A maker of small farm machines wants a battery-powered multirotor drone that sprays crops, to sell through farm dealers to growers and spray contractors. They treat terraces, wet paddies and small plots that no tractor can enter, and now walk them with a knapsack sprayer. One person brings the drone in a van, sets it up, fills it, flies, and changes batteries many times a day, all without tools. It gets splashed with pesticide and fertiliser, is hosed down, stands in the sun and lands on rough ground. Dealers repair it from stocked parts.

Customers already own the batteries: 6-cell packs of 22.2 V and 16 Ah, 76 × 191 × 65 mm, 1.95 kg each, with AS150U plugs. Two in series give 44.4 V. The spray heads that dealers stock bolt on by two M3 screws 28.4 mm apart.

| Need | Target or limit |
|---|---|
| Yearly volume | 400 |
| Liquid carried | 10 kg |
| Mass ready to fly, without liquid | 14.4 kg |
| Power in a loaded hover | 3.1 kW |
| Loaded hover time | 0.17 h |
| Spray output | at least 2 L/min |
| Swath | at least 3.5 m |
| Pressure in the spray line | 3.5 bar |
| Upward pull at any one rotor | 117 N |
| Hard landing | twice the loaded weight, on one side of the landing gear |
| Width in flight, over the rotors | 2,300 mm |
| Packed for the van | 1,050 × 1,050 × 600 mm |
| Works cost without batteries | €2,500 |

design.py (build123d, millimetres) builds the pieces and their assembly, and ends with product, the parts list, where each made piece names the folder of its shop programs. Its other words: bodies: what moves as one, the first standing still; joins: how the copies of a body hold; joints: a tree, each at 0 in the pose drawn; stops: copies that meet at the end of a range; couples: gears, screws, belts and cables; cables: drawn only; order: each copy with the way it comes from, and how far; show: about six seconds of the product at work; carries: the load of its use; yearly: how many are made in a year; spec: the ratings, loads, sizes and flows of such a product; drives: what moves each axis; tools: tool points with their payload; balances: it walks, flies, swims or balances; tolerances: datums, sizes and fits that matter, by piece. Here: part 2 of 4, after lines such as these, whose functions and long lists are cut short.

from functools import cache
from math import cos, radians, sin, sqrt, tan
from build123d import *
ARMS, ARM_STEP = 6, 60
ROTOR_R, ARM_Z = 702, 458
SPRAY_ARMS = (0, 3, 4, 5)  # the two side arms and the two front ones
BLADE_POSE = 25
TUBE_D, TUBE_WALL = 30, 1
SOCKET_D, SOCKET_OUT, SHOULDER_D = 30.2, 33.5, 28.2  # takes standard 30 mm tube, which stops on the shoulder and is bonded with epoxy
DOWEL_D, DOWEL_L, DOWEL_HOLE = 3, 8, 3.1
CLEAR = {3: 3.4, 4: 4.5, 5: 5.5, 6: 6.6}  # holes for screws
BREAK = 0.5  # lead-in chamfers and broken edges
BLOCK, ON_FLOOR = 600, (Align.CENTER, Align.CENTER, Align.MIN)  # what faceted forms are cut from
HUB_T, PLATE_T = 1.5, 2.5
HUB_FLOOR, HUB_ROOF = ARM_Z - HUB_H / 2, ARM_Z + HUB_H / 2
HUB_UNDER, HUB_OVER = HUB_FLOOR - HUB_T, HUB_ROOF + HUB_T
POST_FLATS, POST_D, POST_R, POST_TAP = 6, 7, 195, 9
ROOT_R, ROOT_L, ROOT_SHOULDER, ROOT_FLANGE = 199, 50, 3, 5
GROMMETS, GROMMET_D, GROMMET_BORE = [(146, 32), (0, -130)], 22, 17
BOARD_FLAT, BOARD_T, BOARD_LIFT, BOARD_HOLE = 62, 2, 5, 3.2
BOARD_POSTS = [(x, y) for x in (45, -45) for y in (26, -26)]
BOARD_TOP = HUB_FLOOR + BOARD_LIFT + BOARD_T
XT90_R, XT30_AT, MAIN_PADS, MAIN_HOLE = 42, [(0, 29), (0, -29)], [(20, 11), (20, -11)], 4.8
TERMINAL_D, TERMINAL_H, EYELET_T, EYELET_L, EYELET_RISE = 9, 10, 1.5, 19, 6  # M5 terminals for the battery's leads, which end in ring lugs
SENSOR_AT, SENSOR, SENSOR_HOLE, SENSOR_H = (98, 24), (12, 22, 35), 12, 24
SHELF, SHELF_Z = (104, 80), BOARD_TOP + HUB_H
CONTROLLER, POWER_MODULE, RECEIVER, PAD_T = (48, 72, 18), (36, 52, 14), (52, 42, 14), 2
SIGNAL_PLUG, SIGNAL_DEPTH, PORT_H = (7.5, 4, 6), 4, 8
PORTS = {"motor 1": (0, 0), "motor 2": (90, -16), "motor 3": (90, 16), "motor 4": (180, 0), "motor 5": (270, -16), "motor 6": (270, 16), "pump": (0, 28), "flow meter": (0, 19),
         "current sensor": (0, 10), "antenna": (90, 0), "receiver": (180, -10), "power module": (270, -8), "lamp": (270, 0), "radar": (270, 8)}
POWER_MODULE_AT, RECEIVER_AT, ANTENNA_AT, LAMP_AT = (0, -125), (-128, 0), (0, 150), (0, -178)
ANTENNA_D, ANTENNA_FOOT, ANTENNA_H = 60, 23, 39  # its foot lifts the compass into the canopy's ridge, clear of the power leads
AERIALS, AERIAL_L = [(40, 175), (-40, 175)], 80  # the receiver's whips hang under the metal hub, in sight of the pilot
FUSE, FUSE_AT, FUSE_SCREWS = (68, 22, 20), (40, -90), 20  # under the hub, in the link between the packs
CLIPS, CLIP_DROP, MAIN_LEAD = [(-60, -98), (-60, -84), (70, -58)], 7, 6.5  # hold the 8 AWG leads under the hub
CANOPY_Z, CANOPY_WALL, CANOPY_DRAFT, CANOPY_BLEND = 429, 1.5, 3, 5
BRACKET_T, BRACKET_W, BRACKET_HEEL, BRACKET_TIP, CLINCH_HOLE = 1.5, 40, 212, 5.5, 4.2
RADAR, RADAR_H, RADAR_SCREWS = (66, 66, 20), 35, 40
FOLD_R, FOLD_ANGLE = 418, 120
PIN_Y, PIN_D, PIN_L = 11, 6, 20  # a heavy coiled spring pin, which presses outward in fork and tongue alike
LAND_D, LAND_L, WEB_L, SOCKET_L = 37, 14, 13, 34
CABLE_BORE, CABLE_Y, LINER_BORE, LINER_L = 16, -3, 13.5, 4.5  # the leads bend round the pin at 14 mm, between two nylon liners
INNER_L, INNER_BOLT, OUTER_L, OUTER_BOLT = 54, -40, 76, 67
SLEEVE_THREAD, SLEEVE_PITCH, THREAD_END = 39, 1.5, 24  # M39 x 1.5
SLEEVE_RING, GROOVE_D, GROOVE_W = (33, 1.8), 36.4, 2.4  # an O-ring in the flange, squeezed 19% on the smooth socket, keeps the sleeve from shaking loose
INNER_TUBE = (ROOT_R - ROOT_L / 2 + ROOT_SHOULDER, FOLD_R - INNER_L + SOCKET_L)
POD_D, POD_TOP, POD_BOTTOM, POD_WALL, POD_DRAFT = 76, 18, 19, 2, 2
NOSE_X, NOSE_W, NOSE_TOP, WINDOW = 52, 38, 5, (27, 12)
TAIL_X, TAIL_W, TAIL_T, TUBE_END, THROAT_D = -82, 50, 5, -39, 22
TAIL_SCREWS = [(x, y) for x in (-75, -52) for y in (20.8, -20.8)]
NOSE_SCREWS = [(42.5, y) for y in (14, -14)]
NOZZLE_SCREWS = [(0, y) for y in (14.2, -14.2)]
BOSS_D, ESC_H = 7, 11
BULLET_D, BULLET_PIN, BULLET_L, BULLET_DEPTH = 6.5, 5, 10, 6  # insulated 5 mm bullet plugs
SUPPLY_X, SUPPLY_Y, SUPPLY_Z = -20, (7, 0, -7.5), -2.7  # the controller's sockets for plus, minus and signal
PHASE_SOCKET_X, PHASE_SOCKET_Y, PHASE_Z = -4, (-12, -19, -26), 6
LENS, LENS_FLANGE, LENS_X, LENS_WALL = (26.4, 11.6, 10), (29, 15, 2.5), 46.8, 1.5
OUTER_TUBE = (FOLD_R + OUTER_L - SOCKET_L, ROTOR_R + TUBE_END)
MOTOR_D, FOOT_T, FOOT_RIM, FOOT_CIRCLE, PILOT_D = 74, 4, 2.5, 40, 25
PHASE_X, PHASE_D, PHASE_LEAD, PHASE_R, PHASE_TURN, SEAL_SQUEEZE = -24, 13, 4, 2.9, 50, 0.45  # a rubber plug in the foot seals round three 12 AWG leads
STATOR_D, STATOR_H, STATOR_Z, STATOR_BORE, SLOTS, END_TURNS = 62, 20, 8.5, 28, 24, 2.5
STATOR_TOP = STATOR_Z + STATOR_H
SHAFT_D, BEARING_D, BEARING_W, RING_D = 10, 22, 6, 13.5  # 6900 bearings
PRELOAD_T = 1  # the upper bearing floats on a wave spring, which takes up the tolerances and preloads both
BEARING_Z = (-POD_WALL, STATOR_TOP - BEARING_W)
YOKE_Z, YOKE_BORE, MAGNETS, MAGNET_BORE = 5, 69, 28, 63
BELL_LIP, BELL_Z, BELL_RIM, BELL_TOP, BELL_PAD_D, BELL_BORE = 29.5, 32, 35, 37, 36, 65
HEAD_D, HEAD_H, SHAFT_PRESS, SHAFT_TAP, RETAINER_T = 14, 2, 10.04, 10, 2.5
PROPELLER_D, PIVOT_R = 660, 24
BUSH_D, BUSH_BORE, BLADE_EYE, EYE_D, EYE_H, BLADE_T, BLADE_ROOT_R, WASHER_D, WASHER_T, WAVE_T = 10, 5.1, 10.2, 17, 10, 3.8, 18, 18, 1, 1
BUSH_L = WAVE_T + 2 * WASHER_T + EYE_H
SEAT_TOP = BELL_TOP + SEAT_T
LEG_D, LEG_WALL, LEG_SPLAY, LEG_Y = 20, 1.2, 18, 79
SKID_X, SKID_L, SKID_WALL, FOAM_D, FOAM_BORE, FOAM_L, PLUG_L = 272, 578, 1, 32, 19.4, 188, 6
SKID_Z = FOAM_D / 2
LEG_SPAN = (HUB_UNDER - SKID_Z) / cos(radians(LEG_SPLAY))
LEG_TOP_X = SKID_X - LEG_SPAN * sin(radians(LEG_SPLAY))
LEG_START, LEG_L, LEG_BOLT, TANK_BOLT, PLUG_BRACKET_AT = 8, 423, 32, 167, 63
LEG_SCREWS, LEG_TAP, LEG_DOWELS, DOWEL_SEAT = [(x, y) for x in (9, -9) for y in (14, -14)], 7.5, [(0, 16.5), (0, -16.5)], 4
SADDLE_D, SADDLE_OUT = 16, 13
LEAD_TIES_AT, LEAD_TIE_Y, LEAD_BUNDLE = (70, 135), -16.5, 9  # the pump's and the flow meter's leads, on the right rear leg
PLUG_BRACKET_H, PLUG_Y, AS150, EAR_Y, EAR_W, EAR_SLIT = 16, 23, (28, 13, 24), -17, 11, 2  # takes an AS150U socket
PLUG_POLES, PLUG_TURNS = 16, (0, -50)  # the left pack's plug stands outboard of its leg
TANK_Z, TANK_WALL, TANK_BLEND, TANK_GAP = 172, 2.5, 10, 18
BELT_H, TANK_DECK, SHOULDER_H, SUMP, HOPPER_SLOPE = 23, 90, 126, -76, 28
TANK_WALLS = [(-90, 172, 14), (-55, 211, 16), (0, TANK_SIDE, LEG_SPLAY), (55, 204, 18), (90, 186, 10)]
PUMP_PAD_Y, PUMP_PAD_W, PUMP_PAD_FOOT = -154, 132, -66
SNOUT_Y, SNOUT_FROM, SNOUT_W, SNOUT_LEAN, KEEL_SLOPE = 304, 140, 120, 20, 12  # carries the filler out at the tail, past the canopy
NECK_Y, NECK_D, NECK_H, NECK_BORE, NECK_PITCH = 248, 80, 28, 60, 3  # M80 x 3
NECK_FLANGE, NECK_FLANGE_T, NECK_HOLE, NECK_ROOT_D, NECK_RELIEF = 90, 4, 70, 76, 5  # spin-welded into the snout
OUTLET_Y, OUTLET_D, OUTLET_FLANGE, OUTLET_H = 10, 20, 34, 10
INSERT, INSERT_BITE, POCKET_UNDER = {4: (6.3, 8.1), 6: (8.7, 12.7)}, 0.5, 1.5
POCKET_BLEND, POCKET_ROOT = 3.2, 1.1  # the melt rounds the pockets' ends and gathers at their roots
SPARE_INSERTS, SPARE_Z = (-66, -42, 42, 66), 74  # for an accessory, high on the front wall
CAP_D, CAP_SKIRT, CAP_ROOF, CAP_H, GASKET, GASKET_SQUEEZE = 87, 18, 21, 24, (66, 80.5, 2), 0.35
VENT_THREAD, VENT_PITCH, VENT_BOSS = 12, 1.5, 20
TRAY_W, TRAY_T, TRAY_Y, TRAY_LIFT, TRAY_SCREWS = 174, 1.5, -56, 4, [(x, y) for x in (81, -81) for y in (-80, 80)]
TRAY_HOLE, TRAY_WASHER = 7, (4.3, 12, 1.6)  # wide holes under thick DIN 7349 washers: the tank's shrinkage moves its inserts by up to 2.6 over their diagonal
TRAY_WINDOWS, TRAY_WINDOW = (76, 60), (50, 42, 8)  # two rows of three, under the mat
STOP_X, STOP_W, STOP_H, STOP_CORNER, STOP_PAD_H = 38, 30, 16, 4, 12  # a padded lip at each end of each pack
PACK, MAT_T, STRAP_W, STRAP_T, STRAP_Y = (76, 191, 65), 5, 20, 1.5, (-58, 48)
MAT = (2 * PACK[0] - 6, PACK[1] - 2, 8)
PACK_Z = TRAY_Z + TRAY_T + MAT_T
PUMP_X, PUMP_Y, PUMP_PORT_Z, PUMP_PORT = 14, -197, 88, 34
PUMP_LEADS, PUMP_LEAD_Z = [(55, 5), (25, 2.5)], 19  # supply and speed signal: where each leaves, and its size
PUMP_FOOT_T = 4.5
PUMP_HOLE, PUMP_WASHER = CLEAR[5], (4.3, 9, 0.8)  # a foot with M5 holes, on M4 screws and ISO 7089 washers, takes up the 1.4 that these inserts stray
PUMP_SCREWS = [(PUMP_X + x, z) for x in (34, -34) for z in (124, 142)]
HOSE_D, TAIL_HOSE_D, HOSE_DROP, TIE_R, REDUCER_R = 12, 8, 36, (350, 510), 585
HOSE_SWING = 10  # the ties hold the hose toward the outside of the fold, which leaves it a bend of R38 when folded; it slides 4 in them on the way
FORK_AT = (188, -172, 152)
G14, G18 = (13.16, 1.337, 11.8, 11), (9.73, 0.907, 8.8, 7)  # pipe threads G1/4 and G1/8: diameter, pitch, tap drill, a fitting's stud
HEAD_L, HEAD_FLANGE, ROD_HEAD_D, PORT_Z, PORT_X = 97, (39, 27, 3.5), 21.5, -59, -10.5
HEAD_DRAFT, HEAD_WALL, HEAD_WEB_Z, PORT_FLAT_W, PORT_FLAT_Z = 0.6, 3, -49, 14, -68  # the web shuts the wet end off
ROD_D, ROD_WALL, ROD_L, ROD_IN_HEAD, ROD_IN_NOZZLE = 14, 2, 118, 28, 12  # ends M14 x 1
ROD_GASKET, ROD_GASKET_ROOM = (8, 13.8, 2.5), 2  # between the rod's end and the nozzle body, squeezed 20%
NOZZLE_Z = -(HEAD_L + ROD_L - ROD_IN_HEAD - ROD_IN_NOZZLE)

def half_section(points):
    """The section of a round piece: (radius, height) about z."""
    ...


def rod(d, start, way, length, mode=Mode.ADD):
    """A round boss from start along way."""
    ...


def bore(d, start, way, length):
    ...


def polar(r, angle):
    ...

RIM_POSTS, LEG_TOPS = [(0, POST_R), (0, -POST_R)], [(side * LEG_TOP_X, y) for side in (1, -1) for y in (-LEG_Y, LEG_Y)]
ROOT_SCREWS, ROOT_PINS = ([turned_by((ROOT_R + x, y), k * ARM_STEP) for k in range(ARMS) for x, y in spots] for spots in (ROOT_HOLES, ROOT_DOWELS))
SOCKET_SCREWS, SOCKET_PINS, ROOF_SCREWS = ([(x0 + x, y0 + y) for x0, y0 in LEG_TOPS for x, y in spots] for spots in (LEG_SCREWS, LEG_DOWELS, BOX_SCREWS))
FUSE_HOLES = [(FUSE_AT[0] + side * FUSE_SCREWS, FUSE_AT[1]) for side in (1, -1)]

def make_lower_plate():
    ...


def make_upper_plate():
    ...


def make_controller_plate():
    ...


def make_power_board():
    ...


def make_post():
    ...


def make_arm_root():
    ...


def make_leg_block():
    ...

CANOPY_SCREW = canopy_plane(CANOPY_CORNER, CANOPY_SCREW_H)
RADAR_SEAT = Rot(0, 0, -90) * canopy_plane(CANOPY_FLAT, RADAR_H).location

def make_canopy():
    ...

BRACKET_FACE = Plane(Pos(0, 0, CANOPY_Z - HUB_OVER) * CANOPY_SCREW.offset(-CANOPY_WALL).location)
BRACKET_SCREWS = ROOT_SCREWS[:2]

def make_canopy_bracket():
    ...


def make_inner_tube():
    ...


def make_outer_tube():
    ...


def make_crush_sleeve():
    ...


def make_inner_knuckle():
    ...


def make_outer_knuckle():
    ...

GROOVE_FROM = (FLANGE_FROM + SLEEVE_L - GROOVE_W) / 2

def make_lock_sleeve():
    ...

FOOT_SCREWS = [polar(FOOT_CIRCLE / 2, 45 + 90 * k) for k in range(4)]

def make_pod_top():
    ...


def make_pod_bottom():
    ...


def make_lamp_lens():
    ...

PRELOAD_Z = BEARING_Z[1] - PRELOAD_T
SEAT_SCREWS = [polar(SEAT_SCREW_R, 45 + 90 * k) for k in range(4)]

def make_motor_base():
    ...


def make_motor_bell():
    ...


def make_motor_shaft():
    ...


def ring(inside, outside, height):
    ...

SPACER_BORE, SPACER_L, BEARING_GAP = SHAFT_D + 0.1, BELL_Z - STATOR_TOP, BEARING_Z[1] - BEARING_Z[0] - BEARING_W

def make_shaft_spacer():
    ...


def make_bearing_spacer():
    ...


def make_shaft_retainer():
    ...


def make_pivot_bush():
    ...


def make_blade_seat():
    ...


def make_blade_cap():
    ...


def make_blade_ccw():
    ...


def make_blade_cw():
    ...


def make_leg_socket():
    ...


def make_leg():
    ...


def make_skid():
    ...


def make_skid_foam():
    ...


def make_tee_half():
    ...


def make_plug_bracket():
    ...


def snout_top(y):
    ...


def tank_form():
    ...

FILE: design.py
LEG_FRAMES = [Pos(0, y, 0) * Rot(0, 0, turn) * Pos(LEG_TOP_X, 0, HUB_UNDER) * Rot(0, -LEG_SPLAY, 0) for turn in (0, 180) for y in (-LEG_Y, LEG_Y)]
TANK_BOLTS = [leg * Pos(0, 0, -TANK_BOLT) * Rot(0, 90, 0) for leg in LEG_FRAMES]  # z points out through the leg
NECK_SEAT = Pos(0, NECK_Y, snout_top(NECK_Y)) * Rot(-SNOUT_LEAN, 0, 0)
FRONT_WALL = Pos(0, -TANK_WALLS[0][1], BELT_H) * Rot(90 - TANK_WALLS[0][2], 0, 0)
# Where the inserts' faces lie in the wall; z points out
SIDE_INSERTS = [Pos(0, 0, -TANK_Z) * bolt * Pos(0, 0, -TANK_GAP) for bolt in TANK_BOLTS]
SMALL_INSERTS = [*[Pos(x, TRAY_Y + y, TANK_DECK) for x, y in TRAY_SCREWS], *[Pos(x, PUMP_PAD_Y, z - TANK_Z) * Rot(90, 0, 0) for x, z in PUMP_SCREWS],
                 *[FRONT_WALL * Pos(x, (SPARE_Z - BELT_H) / cos(radians(TANK_WALLS[0][2])), 0) for x in SPARE_INSERTS]]


def insert_pockets(wall=0.0):
    """The pins that form the inserts' pockets; with a wall, the plastic that melts onto them."""
    rooms = []
    for d, places in ((6, SIDE_INSERTS), (4, SMALL_INSERTS)):
        r, length = (INSERT[d][0] - INSERT_BITE) / 2 + wall, INSERT[d][1] + POCKET_UNDER + wall
        with BuildPart() as room:
            rod(2 * r, (0, 0, 0), (0, 0, -1), length)
            if wall:
                fillet(room.edges().sort_by(Axis.Z)[0], POCKET_BLEND)
                revolve(half_section([(0, 0), (r + wall + POCKET_ROOT, 0), (r, -wall - POCKET_ROOT), (0, -wall - POCKET_ROOT)]))
        rooms += [place * room.part for place in places]
    return rooms


@cache
def tank_moulding():
    with BuildPart() as hollow:
        add(tank_form().solid().offset_3d([], -TANK_WALL))
        add(insert_pockets(TANK_WALL), mode=Mode.SUBTRACT)
    with BuildPart() as tank:
        add(tank_form())
        add([hollow.part, *insert_pockets()], mode=Mode.SUBTRACT)
    return tank.part


def make_tank():
    with BuildPart() as tank:
        add(tank_moulding())
        for place, d in ((Pos(0, OUTLET_Y, SUMP), OUTLET_D), (NECK_SEAT, NECK_HOLE)):
            with Locations(place):
                Hole(d / 2, 2 * TANK_WALL)
    return tank.part


OUTLET_OUTSIDE = [(OUTLET_D / 2 - 0.55, TANK_WALL), (OUTLET_D / 2 - 0.05, TANK_WALL - BREAK), (OUTLET_D / 2 - 0.05, 0), (OUTLET_FLANGE / 2, 0), (OUTLET_FLANGE / 2, -OUTLET_H)]


def make_outlet_boss():
    with BuildPart() as boss:
        revolve(half_section([(G14[0] / 2, TANK_WALL), *OUTLET_OUTSIDE, (G14[0] / 2, -OUTLET_H)]))
    return boss.part


NECK_OUTSIDE = [(NECK_ROOT_D / 2, NECK_H), (NECK_D / 2, NECK_H - 2), (NECK_D / 2, NECK_FLANGE_T + NECK_RELIEF), (NECK_ROOT_D / 2, NECK_FLANGE_T + NECK_RELIEF),
                (NECK_ROOT_D / 2, NECK_FLANGE_T), (NECK_FLANGE / 2, NECK_FLANGE_T)]
NECK_SPIGOT = [(NECK_HOLE / 2 - 0.55, -TANK_WALL), (NECK_HOLE / 2 - 0.05, BREAK - TANK_WALL), (NECK_HOLE / 2 - 0.05, 0), (NECK_FLANGE / 2, 0)]
CAP_TOP = [(VENT_BOSS / 2, CAP_H), (VENT_BOSS / 2 + 2, CAP_ROOF), (CAP_D / 2 - 1.5, CAP_ROOF), (CAP_D / 2, CAP_ROOF - 1.5)]
CAP_GROOVE_D = NECK_D + 0.4  # the thread's relief, which keeps the gasket


def make_filler_neck():
    with BuildPart() as neck:
        revolve(half_section([(NECK_BORE / 2, NECK_H), *NECK_OUTSIDE, *reversed(NECK_SPIGOT), (NECK_BORE / 2, -TANK_WALL)]))
    return neck.part


def make_tank_cap():
    groove = [(NECK_D / 2, CAP_SKIRT - NECK_RELIEF), (CAP_GROOVE_D / 2, CAP_SKIRT - NECK_RELIEF), (CAP_GROOVE_D / 2, CAP_SKIRT)]
    with BuildPart() as cap:
        revolve(half_section([(0, CAP_H), *CAP_TOP, (CAP_D / 2, BREAK), (CAP_D / 2 - BREAK, 0), (NECK_D / 2, 0), *groove, (0, CAP_SKIRT)]))
        Hole(VENT_THREAD / 2)
    return cap.part


def make_cap_gasket():
    return ring(*GASKET)


STRAP_X = PACK[0] + STRAP_T / 2
STRAP_SLOTS = [(side * STRAP_X, y) for side in (1, -1) for y in STRAP_Y]
LIPS = [Rot(0, 0, turn) * Pos(x, 0, 0) for turn in (0, 180) for x in (STOP_X, -STOP_X)]


def tray_floor():
    with BuildSketch() as floor:
        RectangleRounded(TRAY_W, PACK[1], 10)
        with GridLocations(*TRAY_WINDOWS, 2, 3):
            RectangleRounded(*TRAY_WINDOW, mode=Mode.SUBTRACT)
        with Locations(*STRAP_SLOTS):
            SlotOverall(STRAP_W + 6, 4, rotation=90, mode=Mode.SUBTRACT)
        with Locations(*TRAY_SCREWS):
            Circle(TRAY_HOLE / 2, mode=Mode.SUBTRACT)
    return floor.sketch


def make_battery_tray():
    with BuildPart() as lip:
        with BuildSketch(Plane.YZ.offset(-STOP_W / 2)), Locations((PACK[1] / 2, 2 * TRAY_T)):
            Circle(2 * TRAY_T)
            Circle(TRAY_T, mode=Mode.SUBTRACT)
            Rectangle(2 * TRAY_T, 2 * TRAY_T, align=(Align.MIN, Align.MAX), mode=Mode.INTERSECT)
            with Locations((TRAY_T, 0)):
                Rectangle(TRAY_T, STOP_H - 2 * TRAY_T, align=(Align.MIN, Align.MIN))
        extrude(amount=STOP_W)
        fillet(lip.edges().filter_by(Axis.Y).group_by(Axis.Z)[-1], STOP_CORNER)
    with BuildPart() as tray:
        extrude(tray_floor(), TRAY_T)
        add([place * lip.part for place in LIPS])
    return tray.part


def make_battery_mat():
    with BuildPart() as mat:
        with BuildSketch():
            RectangleRounded(*MAT)
        extrude(amount=MAT_T)
    return mat.part


# ---- Drop rods, from the pod's underside down

def rod_head_body(depth, wall=0.0):
    """The barrel, with a flat for the hose fitting; with a wall, the room inside it."""
    reach = -PORT_X - PORT_Z * tan(radians(HEAD_DRAFT)) - wall
    with BuildPart() as body:
        with BuildSketch():
            Circle(ROD_HEAD_D / 2 - wall)
        extrude(amount=depth, taper=HEAD_DRAFT)
        with BuildSketch():
            RectangleRounded(reach, PORT_FLAT_W - 2 * wall, 1.5 if wall else 3, align=(Align.MAX, Align.CENTER))
        extrude(amount=max(depth, PORT_FLAT_Z), taper=HEAD_DRAFT)
    return body.part


def rod_head_pocket():
    return rod_head_body(HEAD_WEB_Z, HEAD_WALL)


@cache
def rod_head_moulding():
    r, deep = (ROD_D - 1) / 2, HEAD_L + HEAD_WEB_Z - HEAD_WALL
    with BuildPart() as head:
        with BuildSketch():
            SlotOverall(*HEAD_FLANGE[:2], rotation=90)
        extrude(amount=-HEAD_FLANGE[2], taper=2)
        add(rod_head_body(-HEAD_L))
        add(rod_head_pocket(), mode=Mode.SUBTRACT)
        revolve(half_section([(0, -HEAD_L), (r, -HEAD_L), (r - deep * tan(radians(HEAD_DRAFT)), deep - HEAD_L), (0, deep - HEAD_L)]), mode=Mode.SUBTRACT)
        with Locations(*NOZZLE_SCREWS):
            Hole(CLEAR[3] / 2, 2 * HEAD_FLANGE[2])
    return head.part


def make_rod_head():
    with BuildPart() as head:
        add(rod_head_moulding())
        bore(ROD_D, (0, 0, -HEAD_L), (0, 0, 1), ROD_IN_HEAD + 2)
        bore(ROD_D - 1, (0, 0, -HEAD_L), (0, 0, 1), ROD_IN_HEAD + 4)
        bore(G18[0], (0, 0, PORT_Z), (-1, 0, 0), ROD_HEAD_D)
    return head.part


ROD_END = [(ROD_D / 2 - 0.7, 0), (ROD_D / 2, 0.7)]


def make_drop_rod():
    with BuildPart() as piece:
        inside = ROD_D / 2 - ROD_WALL
        revolve(half_section([(inside, 0), *ROD_END, *[(r, ROD_L - z) for r, z in reversed(ROD_END)], (inside, ROD_L)]))
    return piece.part


# ---- Standard parts

def key_socket(across, top, depth):
    with BuildSketch(Plane.XY.offset(top)) as hexagon:
        RegularPolygon(across / 2, 6, major_radius=False)
    extrude(hexagon.sketch, -depth, mode=Mode.SUBTRACT)


@cache
def cap_screw(d, length):
    head, key = {3: (5.5, 2.5), 4: (7, 3), 6: (10, 5)}[d]
    with BuildPart() as screw:
        revolve(half_section([(0, -length), (d / 2, -length), (d / 2, 0), (head / 2, 0), (head / 2, 0.9 * d), (head / 2 - 0.1 * d, d), (0, d)]))
        key_socket(key, d, 0.55 * d)
    return screw.part


@cache
def button_screw(d, length):
    head, key = {3: (5.7, 2), 4: (7.6, 2.5), 5: (9.5, 3), 6: (10.5, 4)}[d]
    with BuildPart() as screw:
        with BuildSketch(Plane.XZ):
            with BuildLine():
                Polyline((0.2 * head, 0.55 * d), (0, 0.55 * d), (0, -length), (d / 2, -length), (d / 2, 0), (head / 2, 0), (head / 2, 0.08 * d))
                RadiusArc((0.2 * head, 0.55 * d), (head / 2, 0.08 * d), 0.65 * head)
            make_face()
        revolve()
        key_socket(key, 0.55 * d, 0.35 * d)
    return screw.part


def make_tapping_screw():
    with BuildPart() as screw:
        revolve(half_section([(0, -13), (0.3, -13), (1.45, -10.7), (1.45, 0), (2.75, 0), (2.75, 1.4), (1.8, 2.4), (0, 2.4)]))
        with Locations((0, 0, 2.4)):
            for turn in (0, 90):
                Box(3, 0.7, 2.6, rotation=(0, 0, turn), mode=Mode.SUBTRACT)
    return screw.part


def make_sunk_screw():
    with BuildPart() as screw:
        revolve(half_section([(0, -10), (1.5, -10), (1.5, -1.86), (3.36, 0), (0, 0)]))
        key_socket(2, 0, 1.1)
    return screw.part


@cache
def lock_nut(d):
    across, hexagon, height = {3: (5.5, 2.4, 4), 4: (7, 3.2, 5), 5: (8, 4.7, 6.2)}[d]
    with BuildPart() as nut:
        with BuildSketch():
            RegularPolygon(across / 2, 6, major_radius=False)
        extrude(amount=hexagon)
        Cone(0.47 * across, 0.4 * across, height, align=ON_FLOOR)
        Hole(d / 2)
    return nut.part


def turned(points):
    with BuildPart() as piece:
        revolve(half_section(points))
    return piece.part


def make_clinch_nut():
    return turned([(1.5, -0.9), (CLINCH_HOLE / 2, -0.9), (CLINCH_HOLE / 2, 0), (3.15, 0), (3.15, 1.5), (1.5, 1.5)])


def make_thin_nut():
    with BuildPart() as nut:
        with BuildSketch():
            RegularPolygon(5, 6, major_radius=False)
        extrude(amount=3.2)
        Hole(3)
    return nut.part


def make_dowel():
    r = DOWEL_D / 2
    return turned([(0, 0), (r - 0.3, 0), (r, 0.3), (r, DOWEL_L - 0.3), (r - 0.3, DOWEL_L), (0, DOWEL_L)])


def make_fold_pin():
    """Free, it is 6.4 across."""
    r, hollow = PIN_D / 2 + 0.02, PIN_D / 2 - 1.4
    return turned([(hollow, 0), (r - 0.2, 0), (r, 1), (r, PIN_L - 1), (r - 0.2, PIN_L), (hollow, PIN_L)])


def make_fold_liner():
    r, inside = CABLE_BORE / 2 + 0.015, LINER_BORE / 2
    with BuildPart() as liner:
        revolve(half_section([(inside, -LINER_L), (r, -LINER_L), (r, 0), (r + 1, 0), (r + 1, 1), (inside, 1)]))
        fillet(liner.edges().filter_by(GeomType.CIRCLE).group_by(SortBy.RADIUS)[0], 0.9)
    return liner.part


def make_sleeve_ring():
    with BuildPart() as o_ring:
        Torus(sum(SLEEVE_RING) / 2, SLEEVE_RING[1] / 2)
    return o_ring.part


def tank_insert(d):
    """Drawn to the root of its knurl; the teeth, which melt into the pocket's wall, are left off"""
    r, length = (INSERT[d][0] - INSERT_BITE) / 2 + 0.015, INSERT[d][1]
    return turned([(d / 2, -length), (r - 0.2, -length), (r, 1 - length), (r, 0), (d / 2, 0)])


def make_grommet():
    inner, neck, lip = GROMMET_BORE / 2, GROMMET_D / 2, GROMMET_D / 2 + 1
    return turned([(inner, -2), (lip, -2), (lip, 0), (neck, 0), (neck, HUB_T), (lip, HUB_T), (lip, HUB_T + 2), (inner, HUB_T + 2)])


PHASE_HOLES = [polar(PHASE_R, PHASE_TURN + turn) for turn in (-120, 0, 120)]


def make_lead_seal():
    r, flange = PHASE_D / 2 + SEAL_SQUEEZE, PHASE_D / 2 + 1
    with BuildPart() as seal:
        revolve(half_section([(0, 0), (r, 0), (r, FOOT_T), (flange, FOOT_T), (flange, FOOT_T + 1), (0, FOOT_T + 1)]))
        with Locations(*PHASE_HOLES):
            Hole(PHASE_LEAD / 2)
    return seal.part


def make_lead_clip():
    """Its foot is at 0, and the lead runs along x under it."""
    with BuildPart() as clip:
        with BuildSketch(Plane.YZ):
            Rectangle(12, 1.5, align=(Align.CENTER, Align.MAX))
            Rectangle(4, CLIP_DROP, align=(Align.CENTER, Align.MAX))
            with Locations((0, -CLIP_DROP)):
                Circle(MAIN_LEAD / 2 + 1.5)
                Circle(MAIN_LEAD / 2 + 0.3, mode=Mode.SUBTRACT)
        extrude(amount=5, both=True)
    return clip.part


def make_skid_plug():
    inside = LEG_D / 2 - SKID_WALL
    with BuildPart() as plug:
        revolve(half_section([(0, -14), (inside, -14), (inside, 0), (FOAM_D / 2 - 1, 0), (FOAM_D / 2 - 1, PLUG_L), (7, PLUG_L), (6, -10), (0, -10)]))
        fillet(plug.edges().group_by(Axis.Z)[-1].sort_by(SortBy.RADIUS)[-1], 4)
    return plug.part


def saddle(reach):
    """A washer that is hollowed for the leg, which lies along x; its flat face is at that distance."""
    with BuildPart() as washer:
        rod(SADDLE_D, (0, 0, 6.5), (0, 0, 1), reach - 6.5)
        bore(LEG_D, (-LEG_D, 0, 0), (1, 0, 0), 2 * LEG_D)
        Hole(CLEAR[6] / 2)
    return washer.part


def double_tie(tube_d, held, drop):
    """One loop round a tube that lies along x, the other round what hangs under it."""
    with BuildPart() as tie:
        with BuildSketch(Plane.YZ):
            Circle(tube_d / 2 + 1.2)
            with Locations((0, -drop)):
                Circle(held / 2 + 1.4)
            Rectangle(5, drop, align=(Align.CENTER, Align.MAX))
            with Locations((0, tube_d / 2 + 2)):
                Rectangle(7, 4)
            Circle(tube_d / 2, mode=Mode.SUBTRACT)
            with Locations((0, -drop)):
                Circle(held / 2 + 0.2, mode=Mode.SUBTRACT)
        extrude(amount=2.4, both=True)
    return tie.part


def strap(width, under=0.0):
    """Round the tray and the packs, and round that much of other straps."""
    with BuildPart() as piece:
        height = TRAY_T + MAT_T + PACK[2]
        with BuildSketch(Plane.XZ), Locations((0, height / 2)):
            RectangleRounded(width + 2 * STRAP_T, height + 2 * (under + STRAP_T), STRAP_T)
            Rectangle(width, height + 2 * under, mode=Mode.SUBTRACT)
        extrude(amount=STRAP_W / 2, both=True)
    return piece.part


# ---- Bought units

def block(size, corner, edge=0.0):
    with BuildPart() as unit:
        with BuildSketch():
            RectangleRounded(*size[:2], corner)
        extrude(amount=size[2])
        if edge:
            chamfer(unit.edges().group_by(Axis.Z)[-1], edge)
    return unit.part


def make_stator():
    with BuildPart() as stator:
        with BuildSketch(Plane.XY.offset(STATOR_Z)):
            Circle(STATOR_D / 2)
            with PolarLocations(25, SLOTS, 180 / SLOTS):
                Rectangle(13, 1.6, mode=Mode.SUBTRACT)
            Circle(STATOR_BORE / 2, mode=Mode.SUBTRACT)
        extrude(amount=STATOR_H)
        with BuildSketch(Plane.XY.offset(STATOR_Z - END_TURNS)), PolarLocations(24, SLOTS):
            Trapezoid(5.4, 9, 84, rotation=90)
        extrude(amount=STATOR_H + 2 * END_TURNS)
    return stator.part


def make_magnet_ring():
    with BuildPart() as yoke:
        with Locations((0, 0, YOKE_Z)):
            add(ring(YOKE_BORE, MOTOR_D, BELL_Z - YOKE_Z))
        with BuildSketch(Plane.XY.offset(STATOR_Z - 0.5)), PolarLocations(MAGNET_BORE / 2, MAGNETS):
            Rectangle((YOKE_BORE - MAGNET_BORE) / 2 + 0.2, 5.6, align=(Align.MIN, Align.CENTER))
        extrude(amount=STATOR_H + 1)
    return yoke.part


def keyed(width, thick, length):
    """The outline of an XT plug, with its two cut corners."""
    with BuildSketch() as outline:
        Rectangle(width, thick)
        chamfer(outline.vertices().group_by(Axis.X)[0], thick / 4)
    with BuildPart() as piece:
        extrude(outline.sketch, length)
    return piece.part


def plug_socket(width, thick, length):
    with BuildPart() as socket:
        add(keyed(width, thick, length))
        with Locations((0, 0, length / 2)):
            add(keyed(width - 2, thick - 2, length), mode=Mode.SUBTRACT)
    return socket.part


def plug(width, thick, length):
    """In its socket's coordinates."""
    with BuildPart() as piece:
        with Locations((0, 0, length / 2)):
            add(keyed(width - 1.97, thick - 1.97, length / 2))
        with Locations((0, 0, length)):
            add(keyed(width, thick, 0.6 * length))
    return piece.part


def signal_socket(tight=0.0):
    """The room for a signal plug's nose, which ends at 0."""
    return Pos(0, 0, -SIGNAL_DEPTH) * keyed(SIGNAL_PLUG[0] - 1 + tight, SIGNAL_PLUG[1] - 1 + tight, SIGNAL_DEPTH)


def make_signal_plug():
    with BuildPart() as piece:
        add([signal_socket(0.03), keyed(*SIGNAL_PLUG)])
    return piece.part


def make_bullet_plug():
    pin = BULLET_PIN / 2 + 0.015
    return turned([(0, -BULLET_DEPTH), (pin - 0.5, -BULLET_DEPTH), (pin, 0.5 - BULLET_DEPTH), (pin, 0), (BULLET_D / 2, 0), (BULLET_D / 2, BULLET_L), (0, BULLET_L)])


XT90, XT30 = (21, 10.5, 26), (10, 5.5, 10)
ESC_Z, ESC_T = ESC_H - POD_BOTTOM, 1.6
SUPPLY_SOCKETS = [Pos(SUPPLY_X, y, SUPPLY_Z) * Rot(0, 0, 180) * Plane.YZ.location for y in SUPPLY_Y]
PHASE_SOCKETS = [Pos(PHASE_SOCKET_X, y, PHASE_Z) * Plane.YZ.location for y in PHASE_SOCKET_Y]
PORT_PLACES = {name: Rot(0, 0, facing) * Pos(CONTROLLER[facing % 180 > 0] / 2, along, PORT_H) * Plane.YZ.location for name, (facing, along) in PORTS.items()}


def make_speed_controller():
    """In the pod's coordinates: board, heat block on the pod's floor, transistors, capacitors, sockets and lamp."""
    top = ESC_Z + ESC_T
    with BuildPart() as unit:
        with BuildSketch(Plane.XY.offset(ESC_Z)):
            Circle(31)
            Rectangle(46, 14, align=(Align.MIN, Align.CENTER))
        extrude(amount=ESC_T)
        with Locations((0, 0, POD_WALL - POD_BOTTOM)):
            Box(50, 16, ESC_H - POD_WALL, align=ON_FLOOR)
        with Locations((3, 0, top)), GridLocations(10.5, 10, 3, 2):
            Box(9, 8, 2.3, align=ON_FLOOR)
        rod(10, (-9, 24, top + 4.8), (1, 0, 0), 18)
        rod(10, (24.5, -9, top + 4.8), (0, 1, 0), 18)
        for x, y, z, way in ((SUPPLY_X, 0, SUPPLY_Z, 1), (PHASE_SOCKET_X, PHASE_SOCKET_Y[1], PHASE_Z, -1)):
            with Locations((x + way * (BULLET_DEPTH + 1) / 2, y, top)):
                Box(BULLET_DEPTH + 1, 23, z + BULLET_D / 2 - top, align=ON_FLOOR)
        with Locations((44, 0, top)):
            Box(4, 12, 4, align=ON_FLOOR)
        for place in SUPPLY_SOCKETS[:2] + PHASE_SOCKETS:
            bore(BULLET_PIN, place.position, -Plane(place).z_dir, BULLET_DEPTH)
        add(SUPPLY_SOCKETS[2] * signal_socket(), mode=Mode.SUBTRACT)
        with Locations(*NOZZLE_SCREWS):
            Hole(BOARD_HOLE / 2, POD_BOTTOM)
    return unit.part


def make_flight_controller():
    with BuildPart() as unit:
        add(block(CONTROLLER, 4, 1))
        add([place * signal_socket() for place in PORT_PLACES.values()], mode=Mode.SUBTRACT)
    return unit.part


def make_main_terminal():
    pin = MAIN_HOLE / 2 - 0.1
    return turned([(0, -BOARD_T), (pin, -BOARD_T), (pin, 0), (TERMINAL_D / 2, 0), (TERMINAL_D / 2, TERMINAL_H), (2.5, TERMINAL_H), (2.5, 2), (0, 2)])


def make_ring_lug():
    with BuildPart() as lug:
        with BuildSketch():
            Circle(5)
            Rectangle(EYELET_L - 8, 8, align=(Align.MIN, Align.CENTER))
            Circle(CLEAR[5] / 2, mode=Mode.SUBTRACT)
        extrude(amount=EYELET_T)
        with Locations((EYELET_L - 10, 0, 0)):
            Box(4, 6, EYELET_RISE, align=ON_FLOOR)
        rod(MAIN_LEAD + 1.5, (EYELET_L - 12, 0, EYELET_RISE), (1, 0, 0), 12)
    return lug.part


def make_current_sensor():
    with BuildPart() as sensor:
        add(block(SENSOR, 2, 1.5))
        bore(SENSOR_HOLE, (-SENSOR[0], 0, SENSOR_H), (1, 0, 0), 2 * SENSOR[0])
    return sensor.part


def make_main_fuse():
    with BuildPart() as holder:
        add(block(FUSE, 4, 3))
        for side in (1, -1):
            bore(3, (side * FUSE_SCREWS, 0, 0), (0, 0, 1), 6)
    return holder.part


def make_aerial():
    return turned([(0, -AERIAL_L), (2, -AERIAL_L), (3, 2 - AERIAL_L), (4, -14), (5, -12), (5, 0), (3, 0), (3, 7), (0, 7)])


def make_radar():
    with BuildPart() as radar:
        add(block(RADAR, 3, 1.5))
        rod(9, (RADAR[0] / 2, 6, 9), (1, 0, 0), 5)
        rod(7, (RADAR[0] / 2, 27, 9), (1, 0, 0), 9)
        for x in (RADAR_SCREWS / 2, -RADAR_SCREWS / 2):
            bore(4, (x, 0, 0), (0, 0, 1), 10)
    return radar.part


def make_satellite_antenna():
    with BuildPart() as antenna:
        rod(30, (0, 0, 0), (0, 0, 1), 3)
        rod(12, (0, 0, 0), (0, 0, 1), ANTENNA_FOOT)
        rod(ANTENNA_D, (0, 0, ANTENNA_FOOT), (0, 0, 1), ANTENNA_H - ANTENNA_FOOT)
        fillet(antenna.edges().sort_by(Axis.Z)[-1], 8)
    return antenna.part

def make_battery_pack():
    with BuildPart() as pack:
        with BuildSketch(Plane.XZ), Locations((0, PACK[2] / 2)):
            RectangleRounded(PACK[0], PACK[2], 5)
        extrude(amount=PACK[1] / 2, both=True)
        chamfer(pack.faces().filter_by(Axis.Y).edges(), 2)
    return pack.part


PUMP_FOOT = PUMP_PAD_Y - PUMP_Y
PORT_DEPTH, PASSAGE_D, HOSE_GRIP = 13, 8, 14


def make_pump_case():
    """From the middle between its ports: pressure switch below, valve head, motor above, and its foot toward the tank."""
    with BuildPart() as pump:
        with BuildSketch(Plane.XY.offset(-20)):
            RectangleRounded(52, 52, 12)
        extrude(amount=34)
        rod(60, (0, 0, 14), (0, 0, 1), 24)
        rod(54, (0, 0, 38), (0, 0, 1), 43)
        fillet(pump.edges().sort_by(Axis.Z)[-1], 3)
        rod(32, (0, 0, -34), (0, 0, 1), 14)
        rod(22, (-PUMP_PORT, 0, 0), (1, 0, 0), 2 * PUMP_PORT)
        with Locations((0, 0, -23)), GridLocations(40, 40, 2, 2):
            Cylinder(4, 56, align=ON_FLOOR)
        foot_z = (PUMP_SCREWS[0][1] + PUMP_SCREWS[1][1]) / 2 - PUMP_PORT_Z
        with BuildSketch(Plane.XZ.offset(-PUMP_FOOT)), Locations((0, foot_z)):
            RectangleRounded(80, 30, 5)
        extrude(amount=PUMP_FOOT_T)
        with Locations((0, PUMP_FOOT - 12, foot_z)):
            Box(30, 18, 30)
        for x, z in PUMP_SCREWS:
            bore(PUMP_HOLE, (x - PUMP_X, PUMP_FOOT, z - PUMP_PORT_Z), (0, -1, 0), PUMP_FOOT_T)
        bore(PASSAGE_D, (-PUMP_PORT, 0, 0), (1, 0, 0), 2 * PUMP_PORT)
        for side in (1, -1):
            bore(G14[0], (side * PUMP_PORT, 0, 0), (-side, 0, 0), PORT_DEPTH)
        revolve(half_section([(0, 16), (12, 16), (12, 30), (3.03, 30), (3.03, 44), (21, 44), (21, 72), (3.03, 72), (3.03, 78), (0, 78)]), mode=Mode.SUBTRACT)
        for angle, d in PUMP_LEADS:
            bore(d - 1, (0, 0, PUMP_LEAD_Z), (*polar(1, angle), 0), 33)
    return pump.part


def make_pump_rotor():
    with BuildPart() as rotor:
        rod(6, (0, 0, 18), (0, 0, 1), 59.9)
        rod(40, (0, 0, 44.1), (0, 0, 1), 27.8)
        rod(18, (2, 0, 18), (0, 0, 1), 9)  # the eccentric that works the diaphragm
    return rotor.part


def push_end(hose, start, way, length):
    """A push-in end for hose of that size, from start along way, with its release collar."""
    mouth = Vector(start) + Vector(way) * length
    rod(hose + 7, start, way, length - 3)
    rod(hose + 3, start, way, length)
    rod(hose + 6, mouth, -Vector(way), 1.5)
    return mouth


def open_ends(hose, ends):
    """Bores the hose's seat and the passage in each end (start, way, length)."""
    for start, way, length in ends:
        bore(hose - 4, start, way, length)
        bore(hose + 0.2, Vector(start) + Vector(way) * length, -Vector(way), HOSE_GRIP)


def fitting(ends, pipe=None, stem=0):
    """A push-in fitting with ends (hose, start, way, length); with a pipe thread, its stud points to -z and a stem rises from it."""
    with BuildPart() as piece:
        if pipe:
            d, across = pipe[0], round(pipe[0]) + 5
            rod(d, (0, 0, 0), (0, 0, -1), pipe[3])
            with BuildSketch():
                RegularPolygon(across / 2, 6, major_radius=False)
            extrude(amount=5)
            rod(across - 0.5, (0, 0, 0), (0, 0, 1), stem)
        for hose, *end in ends:
            push_end(hose, *end)
        for hose, *end in ends:
            open_ends(hose, [end])
        if pipe:
            bore(round(d) - 5, (0, 0, -d), (0, 0, 1), d + stem)
    return piece.part


ELBOW_STEM, ELBOW_L, TEE_STEM, TEE_L, FORK_L, FORK_SPREAD, REDUCER_L, INLET_L, METER_L = 17, 28, 20, 28, 26, 10, 20, 20, 81


def make_outlet_elbow():
    with BuildPart() as elbow:
        add(fitting([(HOSE_D, (0, 0, ELBOW_STEM), (1, 0, 0), ELBOW_L)], G14, ELBOW_STEM + 10))
        rod(PASSAGE_D + 1, (0, 0, ELBOW_STEM + 6), (0, 0, 1), 4)
    return elbow.part


def make_pump_tee():
    return fitting([(HOSE_D, (0, 0, TEE_STEM), way, TEE_L) for way in ((0, 0, 1), (1, 0, 0))], G14, TEE_STEM)


def make_rod_inlet():
    return fitting([(TAIL_HOSE_D, (0, 0, 2), (0, 0, 1), INLET_L - 2)], G18, 4)


def make_reducer():
    return fitting([(HOSE_D, (0, 0, 0), (-1, 0, 0), REDUCER_L), (TAIL_HOSE_D, (0, 0, 0), (1, 0, 0), REDUCER_L)])


def make_hose_fork():
    with BuildPart() as fork:
        add(fitting([(HOSE_D, (0, 0, FORK_L), (0, 0, -1), FORK_L)] + [(HOSE_D, (0, y, FORK_L), (0, 0, 1), FORK_L) for y in (FORK_SPREAD, -FORK_SPREAD)]))
        with BuildSketch(Plane.XY.offset(FORK_L - 7)):
            SlotCenterToCenter(2 * FORK_SPREAD, HOSE_D + 8, rotation=90)
        extrude(amount=14)
        with BuildSketch(Plane.XY.offset(FORK_L - 4)):
            SlotCenterToCenter(2 * FORK_SPREAD, PASSAGE_D + 1, rotation=90)
        extrude(amount=8, mode=Mode.SUBTRACT)
        for y, way in ((0, -1), (FORK_SPREAD, 1), (-FORK_SPREAD, 1)):
            bore(PASSAGE_D, (0, y, FORK_L), (0, 0, way), FORK_L)
    return fork.part


def make_flow_meter():
    with BuildPart() as meter:
        add(fitting([(HOSE_D, (0, 0, 50), (0, 0, 1), METER_L - 50)], G14, 50))
        with Locations((0, 0, 12)):
            add(ring(HOSE_D, 30, 34))
    return meter.part


SPOUT_D, SPOUT_Z, SPOUT_END, NOZZLE_CAP_Z, TIP_Z = 18, -32, -56, -36, -74
BAYONET_D, BAYONET_R, BAYONET_H, TIP_FLATS = 3, 10.5, 13, 8  # the cap goes a quarter turn onto two lugs and holds the tip by its flats, so that the fan lies along x


def make_nozzle_body():
    with BuildPart() as body:
        revolve(half_section([(0, 0), (9, 0), (10.5, -4), (10.5, SPOUT_Z), (SPOUT_D / 2, SPOUT_Z), (SPOUT_D / 2, SPOUT_END), (0, SPOUT_END)]))
        rod(19, (0, 0, -20), (-1, 0, 0), 24)
        rod(BAYONET_D, (0, -BAYONET_R, SPOUT_END + BAYONET_H), (0, 1, 0), 2 * BAYONET_R)
        with BuildSketch(Plane.YZ.offset(-36)) as cap, Locations((0, -20)):  # the anti-drip valve's cap
            RegularPolygon(13.5, 8)
            fillet(cap.vertices(), 3)
        extrude(amount=14)
        bore(ROD_D, (0, 0, 0), (0, 0, -1), ROD_IN_NOZZLE + ROD_GASKET_ROOM)
        bore(6, (0, 0, 0), (0, 0, -1), -SPOUT_END)
        bore(11, (0, 0, SPOUT_END), (0, 0, 1), 20)
    return body.part


def make_nozzle_strainer():
    return turned([(2, 17), (5, 17), (5, 0), (8.5, 0), (8.5, -2), (4, -2), (4, 16), (2, 16)])


def make_nozzle_tip():
    with BuildPart() as tip:
        end = TIP_Z - SPOUT_END
        revolve(half_section([(3, -2), (8.5, -2), (8.5, -5), (5.5, -5), (5.5, end + 2), (4, end), (0.45, end), (0.45, end + 3), (3, end + 5)]))
        with Locations((0, 0, end)):
            Box(12, 1.4, 1.4, rotation=(45, 0, 0), mode=Mode.SUBTRACT)
        with Locations(*[(0, side * (TIP_FLATS + 4) / 2, end) for side in (1, -1)]):
            Box(12, 4, -5 - end, align=ON_FLOOR, mode=Mode.SUBTRACT)
    return tip.part


def make_nozzle_cap():
    top, slot, inside = NOZZLE_CAP_Z - SPOUT_END, BAYONET_D + 0.1, SPOUT_D / 2 + 0.05
    with BuildPart() as cap:
        with BuildSketch(Plane.XZ):
            with BuildLine():
                Polyline((9.5, -11), (0, -11), (0, -5), (inside, -5), (inside, top), (11.5, top))
                ThreePointArc((11.5, top), (14.5, 5), (9.5, -11))
            make_face()
        revolve()
        with BuildSketch(Plane.XY.offset(-3)), PolarLocations(14, 6):
            Rectangle(5, 2.4)
        extrude(amount=16)
        with BuildSketch():
            Circle(5.7)
            Rectangle(12, TIP_FLATS + 0.2, mode=Mode.INTERSECT)
        extrude(amount=-11, mode=Mode.SUBTRACT)
        for width, height in ((BAYONET_R + slot, slot), (slot, top)):  # the quarter turn, then the way in
            with BuildSketch(Plane.XY.offset(BAYONET_H - slot / 2)):
                with PolarLocations(0, 2), Locations((-slot / 2, -slot / 2)):
                    Rectangle(BAYONET_R + slot, width, align=(Align.MIN, Align.MIN))
                Circle(BAYONET_R + 0.3, mode=Mode.INTERSECT)
            extrude(amount=height, mode=Mode.SUBTRACT)
    return cap.part


def make_filler_strainer():
    r = NECK_BORE / 2
    with BuildPart() as basket:
        revolve(half_section([(0, -60), (r - 5, -60), (r - 0.5, 0), (r + 2.5, 0), (r + 2.5, 1.5), (r - 1.5, 1.5), (r - 6, -59), (0, -59)]))
        with Locations((0, 0, -59)), PolarLocations(12, 6):
            Hole(4, 2)
    return basket.part


def make_breather():
    return turned([(2, -6), (VENT_THREAD / 2, -6), (VENT_THREAD / 2, 0), (8.5, 0), (8.5, 4), (7, 6), (2, 6)])


# ---- Where everything stands

FLIP, ALONG_X = Rot(180, 0, 0), Plane.YZ.location
UP, DOWN, FORWARD, AFT = (0, 0, 1), (0, 0, -1), (0, -1, 0), (0, 1, 0)
ARM = [Rot(0, 0, k * ARM_STEP) * Pos(0, 0, ARM_Z) for k in range(ARMS)]
ROOT = [arm * Pos(ROOT_R, 0, 0) for arm in ARM]
FOLD = [arm * Pos(FOLD_R, 0, 0) for arm in ARM]
POD = [arm * Pos(ROTOR_R, 0, 0) for arm in ARM]
MOTOR = [pod * Pos(0, 0, POD_TOP) for pod in POD]
ROTOR = [motor * Rot(0, 0, BLADE_POSE - k * ARM_STEP) for k, motor in enumerate(MOTOR)]
PIVOT = [rotor * Rot(0, 0, turn) * Pos(PIVOT_R, 0, SEAT_TOP) for rotor in ROTOR for turn in (0, 180)]
CROSS_BOLTS = [place for root, fold in zip(ROOT, FOLD) for place in (root * Rot(-90, 0, 0), fold * Pos(INNER_BOLT, 0, 0), fold * Pos(OUTER_BOLT, 0, 0))]
BRACKET = [Rot(0, 0, k * ARM_STEP) * Pos(0, 0, HUB_OVER) for k in range(ARMS)]
ROD = [POD[k] * Pos(0, 0, -POD_BOTTOM) for k in SPRAY_ARMS]
NOZZLE = [Pos(place.position) * Pos(0, 0, NOZZLE_Z) * Rot(0, 0, 180 * (place.position.X < 0)) for place in ROD]  # every fan lies across the track
INLET = [place * Pos(PORT_X, 0, PORT_Z) * Rot(0, -90, 0) for place in ROD]
TIES = [(k, r) for k in SPRAY_ARMS for r in TIE_R if k or r > FOLD_R]  # the right arm's hose hangs free inboard
HOSE_RUN = [arm * Rot(-HOSE_SWING, 0, 0) for arm in ARM]
REDUCER = [HOSE_RUN[k] * Pos(REDUCER_R, 0, -HOSE_DROP) for k in SPRAY_ARMS]
FORK = [Pos(side * FORK_AT[0], *FORK_AT[1:]) for side in (1, -1)]
LEAD_TIES = [LEG_FRAMES[1] * Pos(0, 0, -down) for down in LEAD_TIES_AT]
LEG_BOLTS = [leg * Pos(0, 0, -LEG_BOLT) * Rot(0, 0, 180 * (k % 2 == k // 2)) * Rot(-90, 0, 0) for k, leg in enumerate(LEG_FRAMES)]
TEE = [leg * Pos(0, 0, -LEG_SPAN) * ALONG_X for leg in LEG_FRAMES]
SKID_ENDS = [Pos(side * SKID_X, 0, SKID_Z) * Rot(0, 0, turn) * Pos(SKID_L / 2, 0, 0) for side in (1, -1) for turn in (-90, 90)]
TANK, CANOPY = Pos(0, 0, TANK_Z), Pos(0, 0, CANOPY_Z)
NECK = TANK * NECK_SEAT * Pos(0, 0, NECK_H)
CAP = NECK * Pos(0, 0, GASKET[2] - GASKET_SQUEEZE - CAP_SKIRT)
ELBOW = TANK * Pos(0, OUTLET_Y, SUMP - OUTLET_H) * Rot(0, 0, -130) * FLIP
PUMP = Pos(PUMP_X, PUMP_Y, PUMP_PORT_Z)
PUMP_TEE, METER = PUMP * Pos(PUMP_PORT, 0, 0) * Rot(0, 90, 0) * Rot(0, 0, -90), PUMP * Pos(-PUMP_PORT, 0, 0) * Rot(0, -90, 0)  # the tee's branch points forward
PLUG_BRACKET = [leg * Pos(0, 0, -PLUG_BRACKET_AT) * Rot(0, 0, turn) for leg, turn in zip(LEG_FRAMES[::2], PLUG_TURNS)]
MAIN_PLUG = [place * Pos(0, PLUG_Y, AS150[2] / 2) * FLIP for place in PLUG_BRACKET]
ARM_PLUG = [Rot(0, 0, k * ARM_STEP) * Pos(XT90_R - 2, 0, BOARD_TOP + XT90[1] / 2) * ALONG_X for k in range(ARMS)]
SMALL_PLUG = [Pos(*spot, BOARD_TOP) for spot in XT30_AT]
LUG = [Pos(*spot, BOARD_TOP + TERMINAL_H) for spot in MAIN_PADS]
CONTROLLER_Z = SHELF_Z + PLATE_T + PAD_T
PORT = {name: Pos(0, 0, CONTROLLER_Z) * place for name, place in PORT_PLACES.items()}
PACK_FRONT, PACK_LEADS = TRAY_Y - PACK[1] / 2, PACK_Z + PACK[2] - 10
FUSE_PLACE = Pos(*FUSE_AT, HUB_UNDER) * FLIP
BALANCE = [Pos(x, PACK_FRONT - 26, PACK_LEADS - 8) * Rot(90, 0, 0) for x in (-PACK[0] / 2, 2)]

if __name__ == "__main__":
    post, root, inner_tube, outer_tube = make_post(), make_arm_root(), make_inner_tube(), make_outer_tube()
    inner_knuckle, outer_knuckle, sleeve, pin = make_inner_knuckle(), make_outer_knuckle(), make_lock_sleeve(), make_fold_pin()
    bracket, clinch_nut, grommet, board_spacer = make_canopy_bracket(), make_clinch_nut(), make_grommet(), ring(BOARD_HOLE, POST_D, BOARD_LIFT)
    pod_top, pod_bottom, lens, controller = make_pod_top(), make_pod_bottom(), make_lamp_lens(), make_speed_controller()
    base, stator, magnets, bell, shaft = make_motor_base(), make_stator(), make_magnet_ring(), make_motor_bell(), make_motor_shaft()
    inner_ring, outer_ring = ring(SHAFT_D, 13.8, BEARING_W), ring(14.4, BEARING_D, BEARING_W)
    spacer, retainer, seat, sunk_screw = make_shaft_spacer(), make_shaft_retainer(), make_blade_seat(), make_sunk_screw()
    blade_cap, bush, blade_ccw, blade_cw = make_blade_cap(), make_pivot_bush(), make_blade_ccw(), make_blade_cw()
    nylon_washer, wave_washer, preload_spring = ring(BLADE_EYE, WASHER_D, WASHER_T), ring(10.5, 17, WAVE_T), ring(17, 21.7, PRELOAD_T)
    crush_sleeve, liner, dowel, leg_block, bearing_spacer = make_crush_sleeve(), make_fold_liner(), make_dowel(), make_leg_block(), make_bearing_spacer()
    terminal, lug, signal_plug, bullet_plug, aerial, thin_nut = make_main_terminal(), make_ring_lug(), make_signal_plug(), make_bullet_plug(), make_aerial(), make_thin_nut()
    socket, leg, skid, tee, foam, skid_plug = make_leg_socket(), make_leg(), make_skid(), make_tee_half(), make_skid_foam(), make_skid_plug()
    tee_screw, lead_seal, sleeve_ring, lead_clip, plug_bracket = make_tapping_screw(), make_lead_seal(), make_sleeve_ring(), make_lead_clip(), make_plug_bracket()
    inner_saddle, outer_saddle, side_insert, small_insert = saddle(TANK_GAP), saddle(SADDLE_OUT), tank_insert(6), tank_insert(4)
    pack, cross_strap, balance_plug, tray_spacer = make_battery_pack(), strap(2 * PACK[0]), block((20, 16, 8), 1), ring(CLEAR[4], 12, TRAY_LIFT)
    rod_head, drop_rod, inlet, reducer, fork = make_rod_head(), make_drop_rod(), make_rod_inlet(), make_reducer(), make_hose_fork()
    hose_tie, lead_tie = double_tie(TUBE_D, HOSE_D, HOSE_DROP), double_tie(LEG_D, LEAD_BUNDLE, -LEAD_TIE_Y)
    nozzle, strainer, tip, nozzle_cap, rod_gasket = make_nozzle_body(), make_nozzle_strainer(), make_nozzle_tip(), make_nozzle_cap(), ring(*ROD_GASKET)
    xt90_socket, xt90_plug, xt30_socket, xt30_plug = plug_socket(*XT90), plug(*XT90), plug_socket(*XT30), plug(*XT30)
    main_socket, main_plug, lip_pad = plug_socket(*AS150), plug(*AS150), block((STOP_W, STOP_PAD_H, TRAY_T), STOP_CORNER)
    tray_washer, pump_washer = ring(*TRAY_WASHER), ring(*PUMP_WASHER)
    assembly = Compound(children=[
        Pos(0, 0, HUB_UNDER) * make_lower_plate(),  # Lower plate-1
        Pos(0, 0, HUB_ROOF) * make_upper_plate(),  # Upper plate-1
        *[Pos(*spot, HUB_FLOOR) * post for spot in RIM_POSTS],  # Post
        *[Pos(*spot, BOARD_TOP) * post for spot in BOARD_POSTS],  # Post
        *[Pos(*spot, HUB_UNDER) * FLIP * button_screw(3, 6) for spot in ROOT_SCREWS + RIM_POSTS],  # Lower screw
        *[Pos(*spot, HUB_OVER) * button_screw(3, 6) for spot in ROOT_SCREWS[2::4] + ROOT_SCREWS[3::4] + RIM_POSTS],  # Upper screw
        *[Pos(*spot, HUB_UNDER) * grommet for spot in GROMMETS],  # Grommet
        *[Pos(*spot, HUB_FLOOR) * board_spacer for spot in BOARD_POSTS],  # Board spacer
        Pos(0, 0, HUB_FLOOR + BOARD_LIFT) * make_power_board(),  # Power board-1
        *[Pos(*spot, HUB_UNDER) * FLIP * button_screw(3, 16) for spot in BOARD_POSTS],  # Board screw
        *[place * xt90_socket for place in ARM_PLUG],  # Arm socket
        *[place * xt90_plug for place in ARM_PLUG],  # Arm plug
        *[place * xt30_socket for place in SMALL_PLUG],  # Small socket
        *[place * xt30_plug for place in SMALL_PLUG],  # Small plug
        *[Pos(*spot, BOARD_TOP) * terminal for spot in MAIN_PADS],  # Main terminal
        *[place * lug for place in LUG],  # Ring lug
        *[place * Pos(0, 0, EYELET_T) * button_screw(5, 8) for place in LUG],  # Terminal screw
        Pos(*SENSOR_AT, HUB_FLOOR) * make_current_sensor(),  # Current sensor-1
        FUSE_PLACE * make_main_fuse(),  # Main fuse-1
        *[Pos(*spot, HUB_FLOOR) * button_screw(3, 6) for spot in FUSE_HOLES],  # Fuse screw
        *[Pos(*spot, HUB_UNDER) * lead_clip for spot in CLIPS],  # Lead clip
        *[Pos(*spot, HUB_UNDER) * aerial for spot in AERIALS],  # Aerial
        *[Pos(*spot, HUB_FLOOR) * thin_nut for spot in AERIALS],  # Aerial nut
        Pos(0, 0, SHELF_Z) * make_controller_plate(),  # Controller plate-1
        *[Pos(*spot, SHELF_Z + PLATE_T) * button_screw(3, 8) for spot in BOARD_POSTS],  # Shelf screw
        Pos(0, 0, SHELF_Z + PLATE_T) * block((CONTROLLER[0] - 4, CONTROLLER[1] - 4, PAD_T), 3),  # Controller pad-1
        Pos(0, 0, CONTROLLER_Z) * make_flight_controller(),  # Flight controller-1
        *[pod * SUPPLY_SOCKETS[2] * signal_plug for pod in POD],  # Signal plug
        *[place * signal_plug for place in PORT.values()],  # Signal plug
        Pos(*POWER_MODULE_AT, HUB_OVER) * block(POWER_MODULE, 3, 1),  # Power module-1
        Pos(*RECEIVER_AT, HUB_OVER) * block(RECEIVER, 3, 1),  # Receiver-1
        Pos(*ANTENNA_AT, HUB_OVER) * make_satellite_antenna(),  # Satellite antenna-1
        Pos(*LAMP_AT, HUB_UNDER) * FLIP * block((24, 24, 8), 4, 2),  # Status lamp-1
        *[place * bracket for place in BRACKET],  # Canopy bracket
        *[place * BRACKET_FACE.offset(-BRACKET_T).location * FLIP * clinch_nut for place in BRACKET],  # Clinch nut
        *[place * Pos(*spot, BRACKET_T) * button_screw(3, 8) for place in BRACKET for spot in BRACKET_SCREWS],  # Bracket screw
        CANOPY * make_canopy(),  # Canopy-1
        *[Rot(0, 0, k * ARM_STEP) * CANOPY * CANOPY_SCREW.location * button_screw(3, 6) for k in range(ARMS)],  # Canopy screw
        CANOPY * RADAR_SEAT * make_radar(),  # Radar-1
        *[CANOPY * RADAR_SEAT * Pos(side * RADAR_SCREWS / 2, 0, -CANOPY_WALL) * FLIP * button_screw(4, 8) for side in (1, -1)],  # Radar screw
        *[place * root for place in ROOT],  # Arm root
        *[Pos(*spot, HUB_FLOOR + ROOT_FLANGE - DOWEL_L) * dowel for spot in ROOT_PINS],  # Dowel
        *[Pos(*spot, HUB_UNDER - DOWEL_SEAT) * dowel for spot in SOCKET_PINS],  # Dowel
        *[arm * Pos(INNER_TUBE[0], 0, 0) * inner_tube for arm in ARM],  # Inner tube
        *[fold * Rot(0, 180, 0) * inner_knuckle for fold in FOLD],  # Inner knuckle
        *[fold * Pos(0, PIN_Y, -PIN_L / 2) * pin for fold in FOLD],  # Fold pin
        *[fold * outer_knuckle for fold in FOLD],  # Outer knuckle
        *[fold * Rot(0, turn, 0) * Pos(WEB_L, CABLE_Y, 0) * ALONG_X * liner for fold in FOLD for turn in (180, 0)],  # Fold liner
        *[fold * Pos(GROOVE_FROM + GROOVE_W / 2 - THREAD_END, 0, 0) * ALONG_X * sleeve_ring for fold in FOLD],  # Sleeve ring
        *[fold * Pos(-THREAD_END, 0, 0) * sleeve for fold in FOLD],  # Lock sleeve
        *[arm * Pos(OUTER_TUBE[0], 0, 0) * outer_tube for arm in ARM],  # Outer tube
        *[place * Pos(0, 0, -SOCKET_OUT / 2) * crush_sleeve for place in CROSS_BOLTS],  # Crush sleeve
        *[place * Pos(0, 0, SOCKET_OUT / 2) * button_screw(4, 40) for place in CROSS_BOLTS],  # Tube bolt
        *[place * FLIP * Pos(0, 0, SOCKET_OUT / 2) * lock_nut(4) for place in CROSS_BOLTS],  # Tube nut
        *[pod * pod_top for pod in POD],  # Pod top
        *[pod * FLIP * pod_bottom for pod in POD],  # Pod bottom
        *[pod * Pos(*spot, TAIL_T) * cap_screw(3, 10) for pod in POD for spot in TAIL_SCREWS + NOSE_SCREWS],  # Pod screw
        *[pod * Pos(LENS_X, 0, -WINDOW[1] / 2) * ALONG_X * lens for pod in POD],  # Lamp lens
        *[pod * controller for pod in POD],  # Speed controller
        *[pod * Pos(*spot, ESC_Z + ESC_T) * button_screw(3, 6) for pod in POD for spot in NOZZLE_SCREWS],  # Controller screw
        *[pod * place * bullet_plug for pod in POD for place in SUPPLY_SOCKETS[:2] + PHASE_SOCKETS],  # Bullet plug
        *[motor * base for motor in MOTOR],  # Motor base
        *[motor * Pos(*spot, -POD_WALL) * FLIP * button_screw(4, 6) for motor in MOTOR for spot in FOOT_SCREWS],  # Motor screw
        *[motor * Pos(PHASE_X, 0, 0) * lead_seal for motor in MOTOR],  # Lead seal
        *[motor * stator for motor in MOTOR],  # Stator
        *[motor * Pos(0, 0, z) * outer_ring for motor in MOTOR for z in BEARING_Z],  # Bearing outer ring
        *[motor * Pos(0, 0, z) * inner_ring for motor in MOTOR for z in BEARING_Z],  # Bearing inner ring
        *[rotor * magnets for rotor in ROTOR],  # Magnet ring
        *[rotor * bell for rotor in ROTOR],  # Motor bell
        *[rotor * shaft for rotor in ROTOR],  # Motor shaft
        *[rotor * Pos(0, 0, STATOR_TOP) * spacer for rotor in ROTOR],  # Shaft spacer
        *[rotor * Pos(0, 0, BEARING_Z[1] - BEARING_GAP) * bearing_spacer for rotor in ROTOR],  # Bearing spacer
        *[motor * Pos(0, 0, PRELOAD_Z) * preload_spring for motor in MOTOR],  # Preload spring
        *[rotor * Pos(0, 0, -POD_WALL - RETAINER_T) * retainer for rotor in ROTOR],  # Shaft retainer
        *[rotor * Pos(0, 0, -POD_WALL - RETAINER_T) * FLIP * button_screw(4, 10) for rotor in ROTOR],  # Shaft screw
        *[rotor * Pos(0, 0, BELL_TOP) * seat for rotor in ROTOR],  # Blade seat
        *[rotor * Pos(*spot, SEAT_TOP) * sunk_screw for rotor in ROTOR for spot in SEAT_SCREWS],  # Seat screw
        *[pivot * bush for pivot in PIVOT],  # Pivot bush
        *[pivot * Pos(0, 0, z) * nylon_washer for pivot in PIVOT for z in (WAVE_T, BUSH_L - WASHER_T)],  # Blade washer
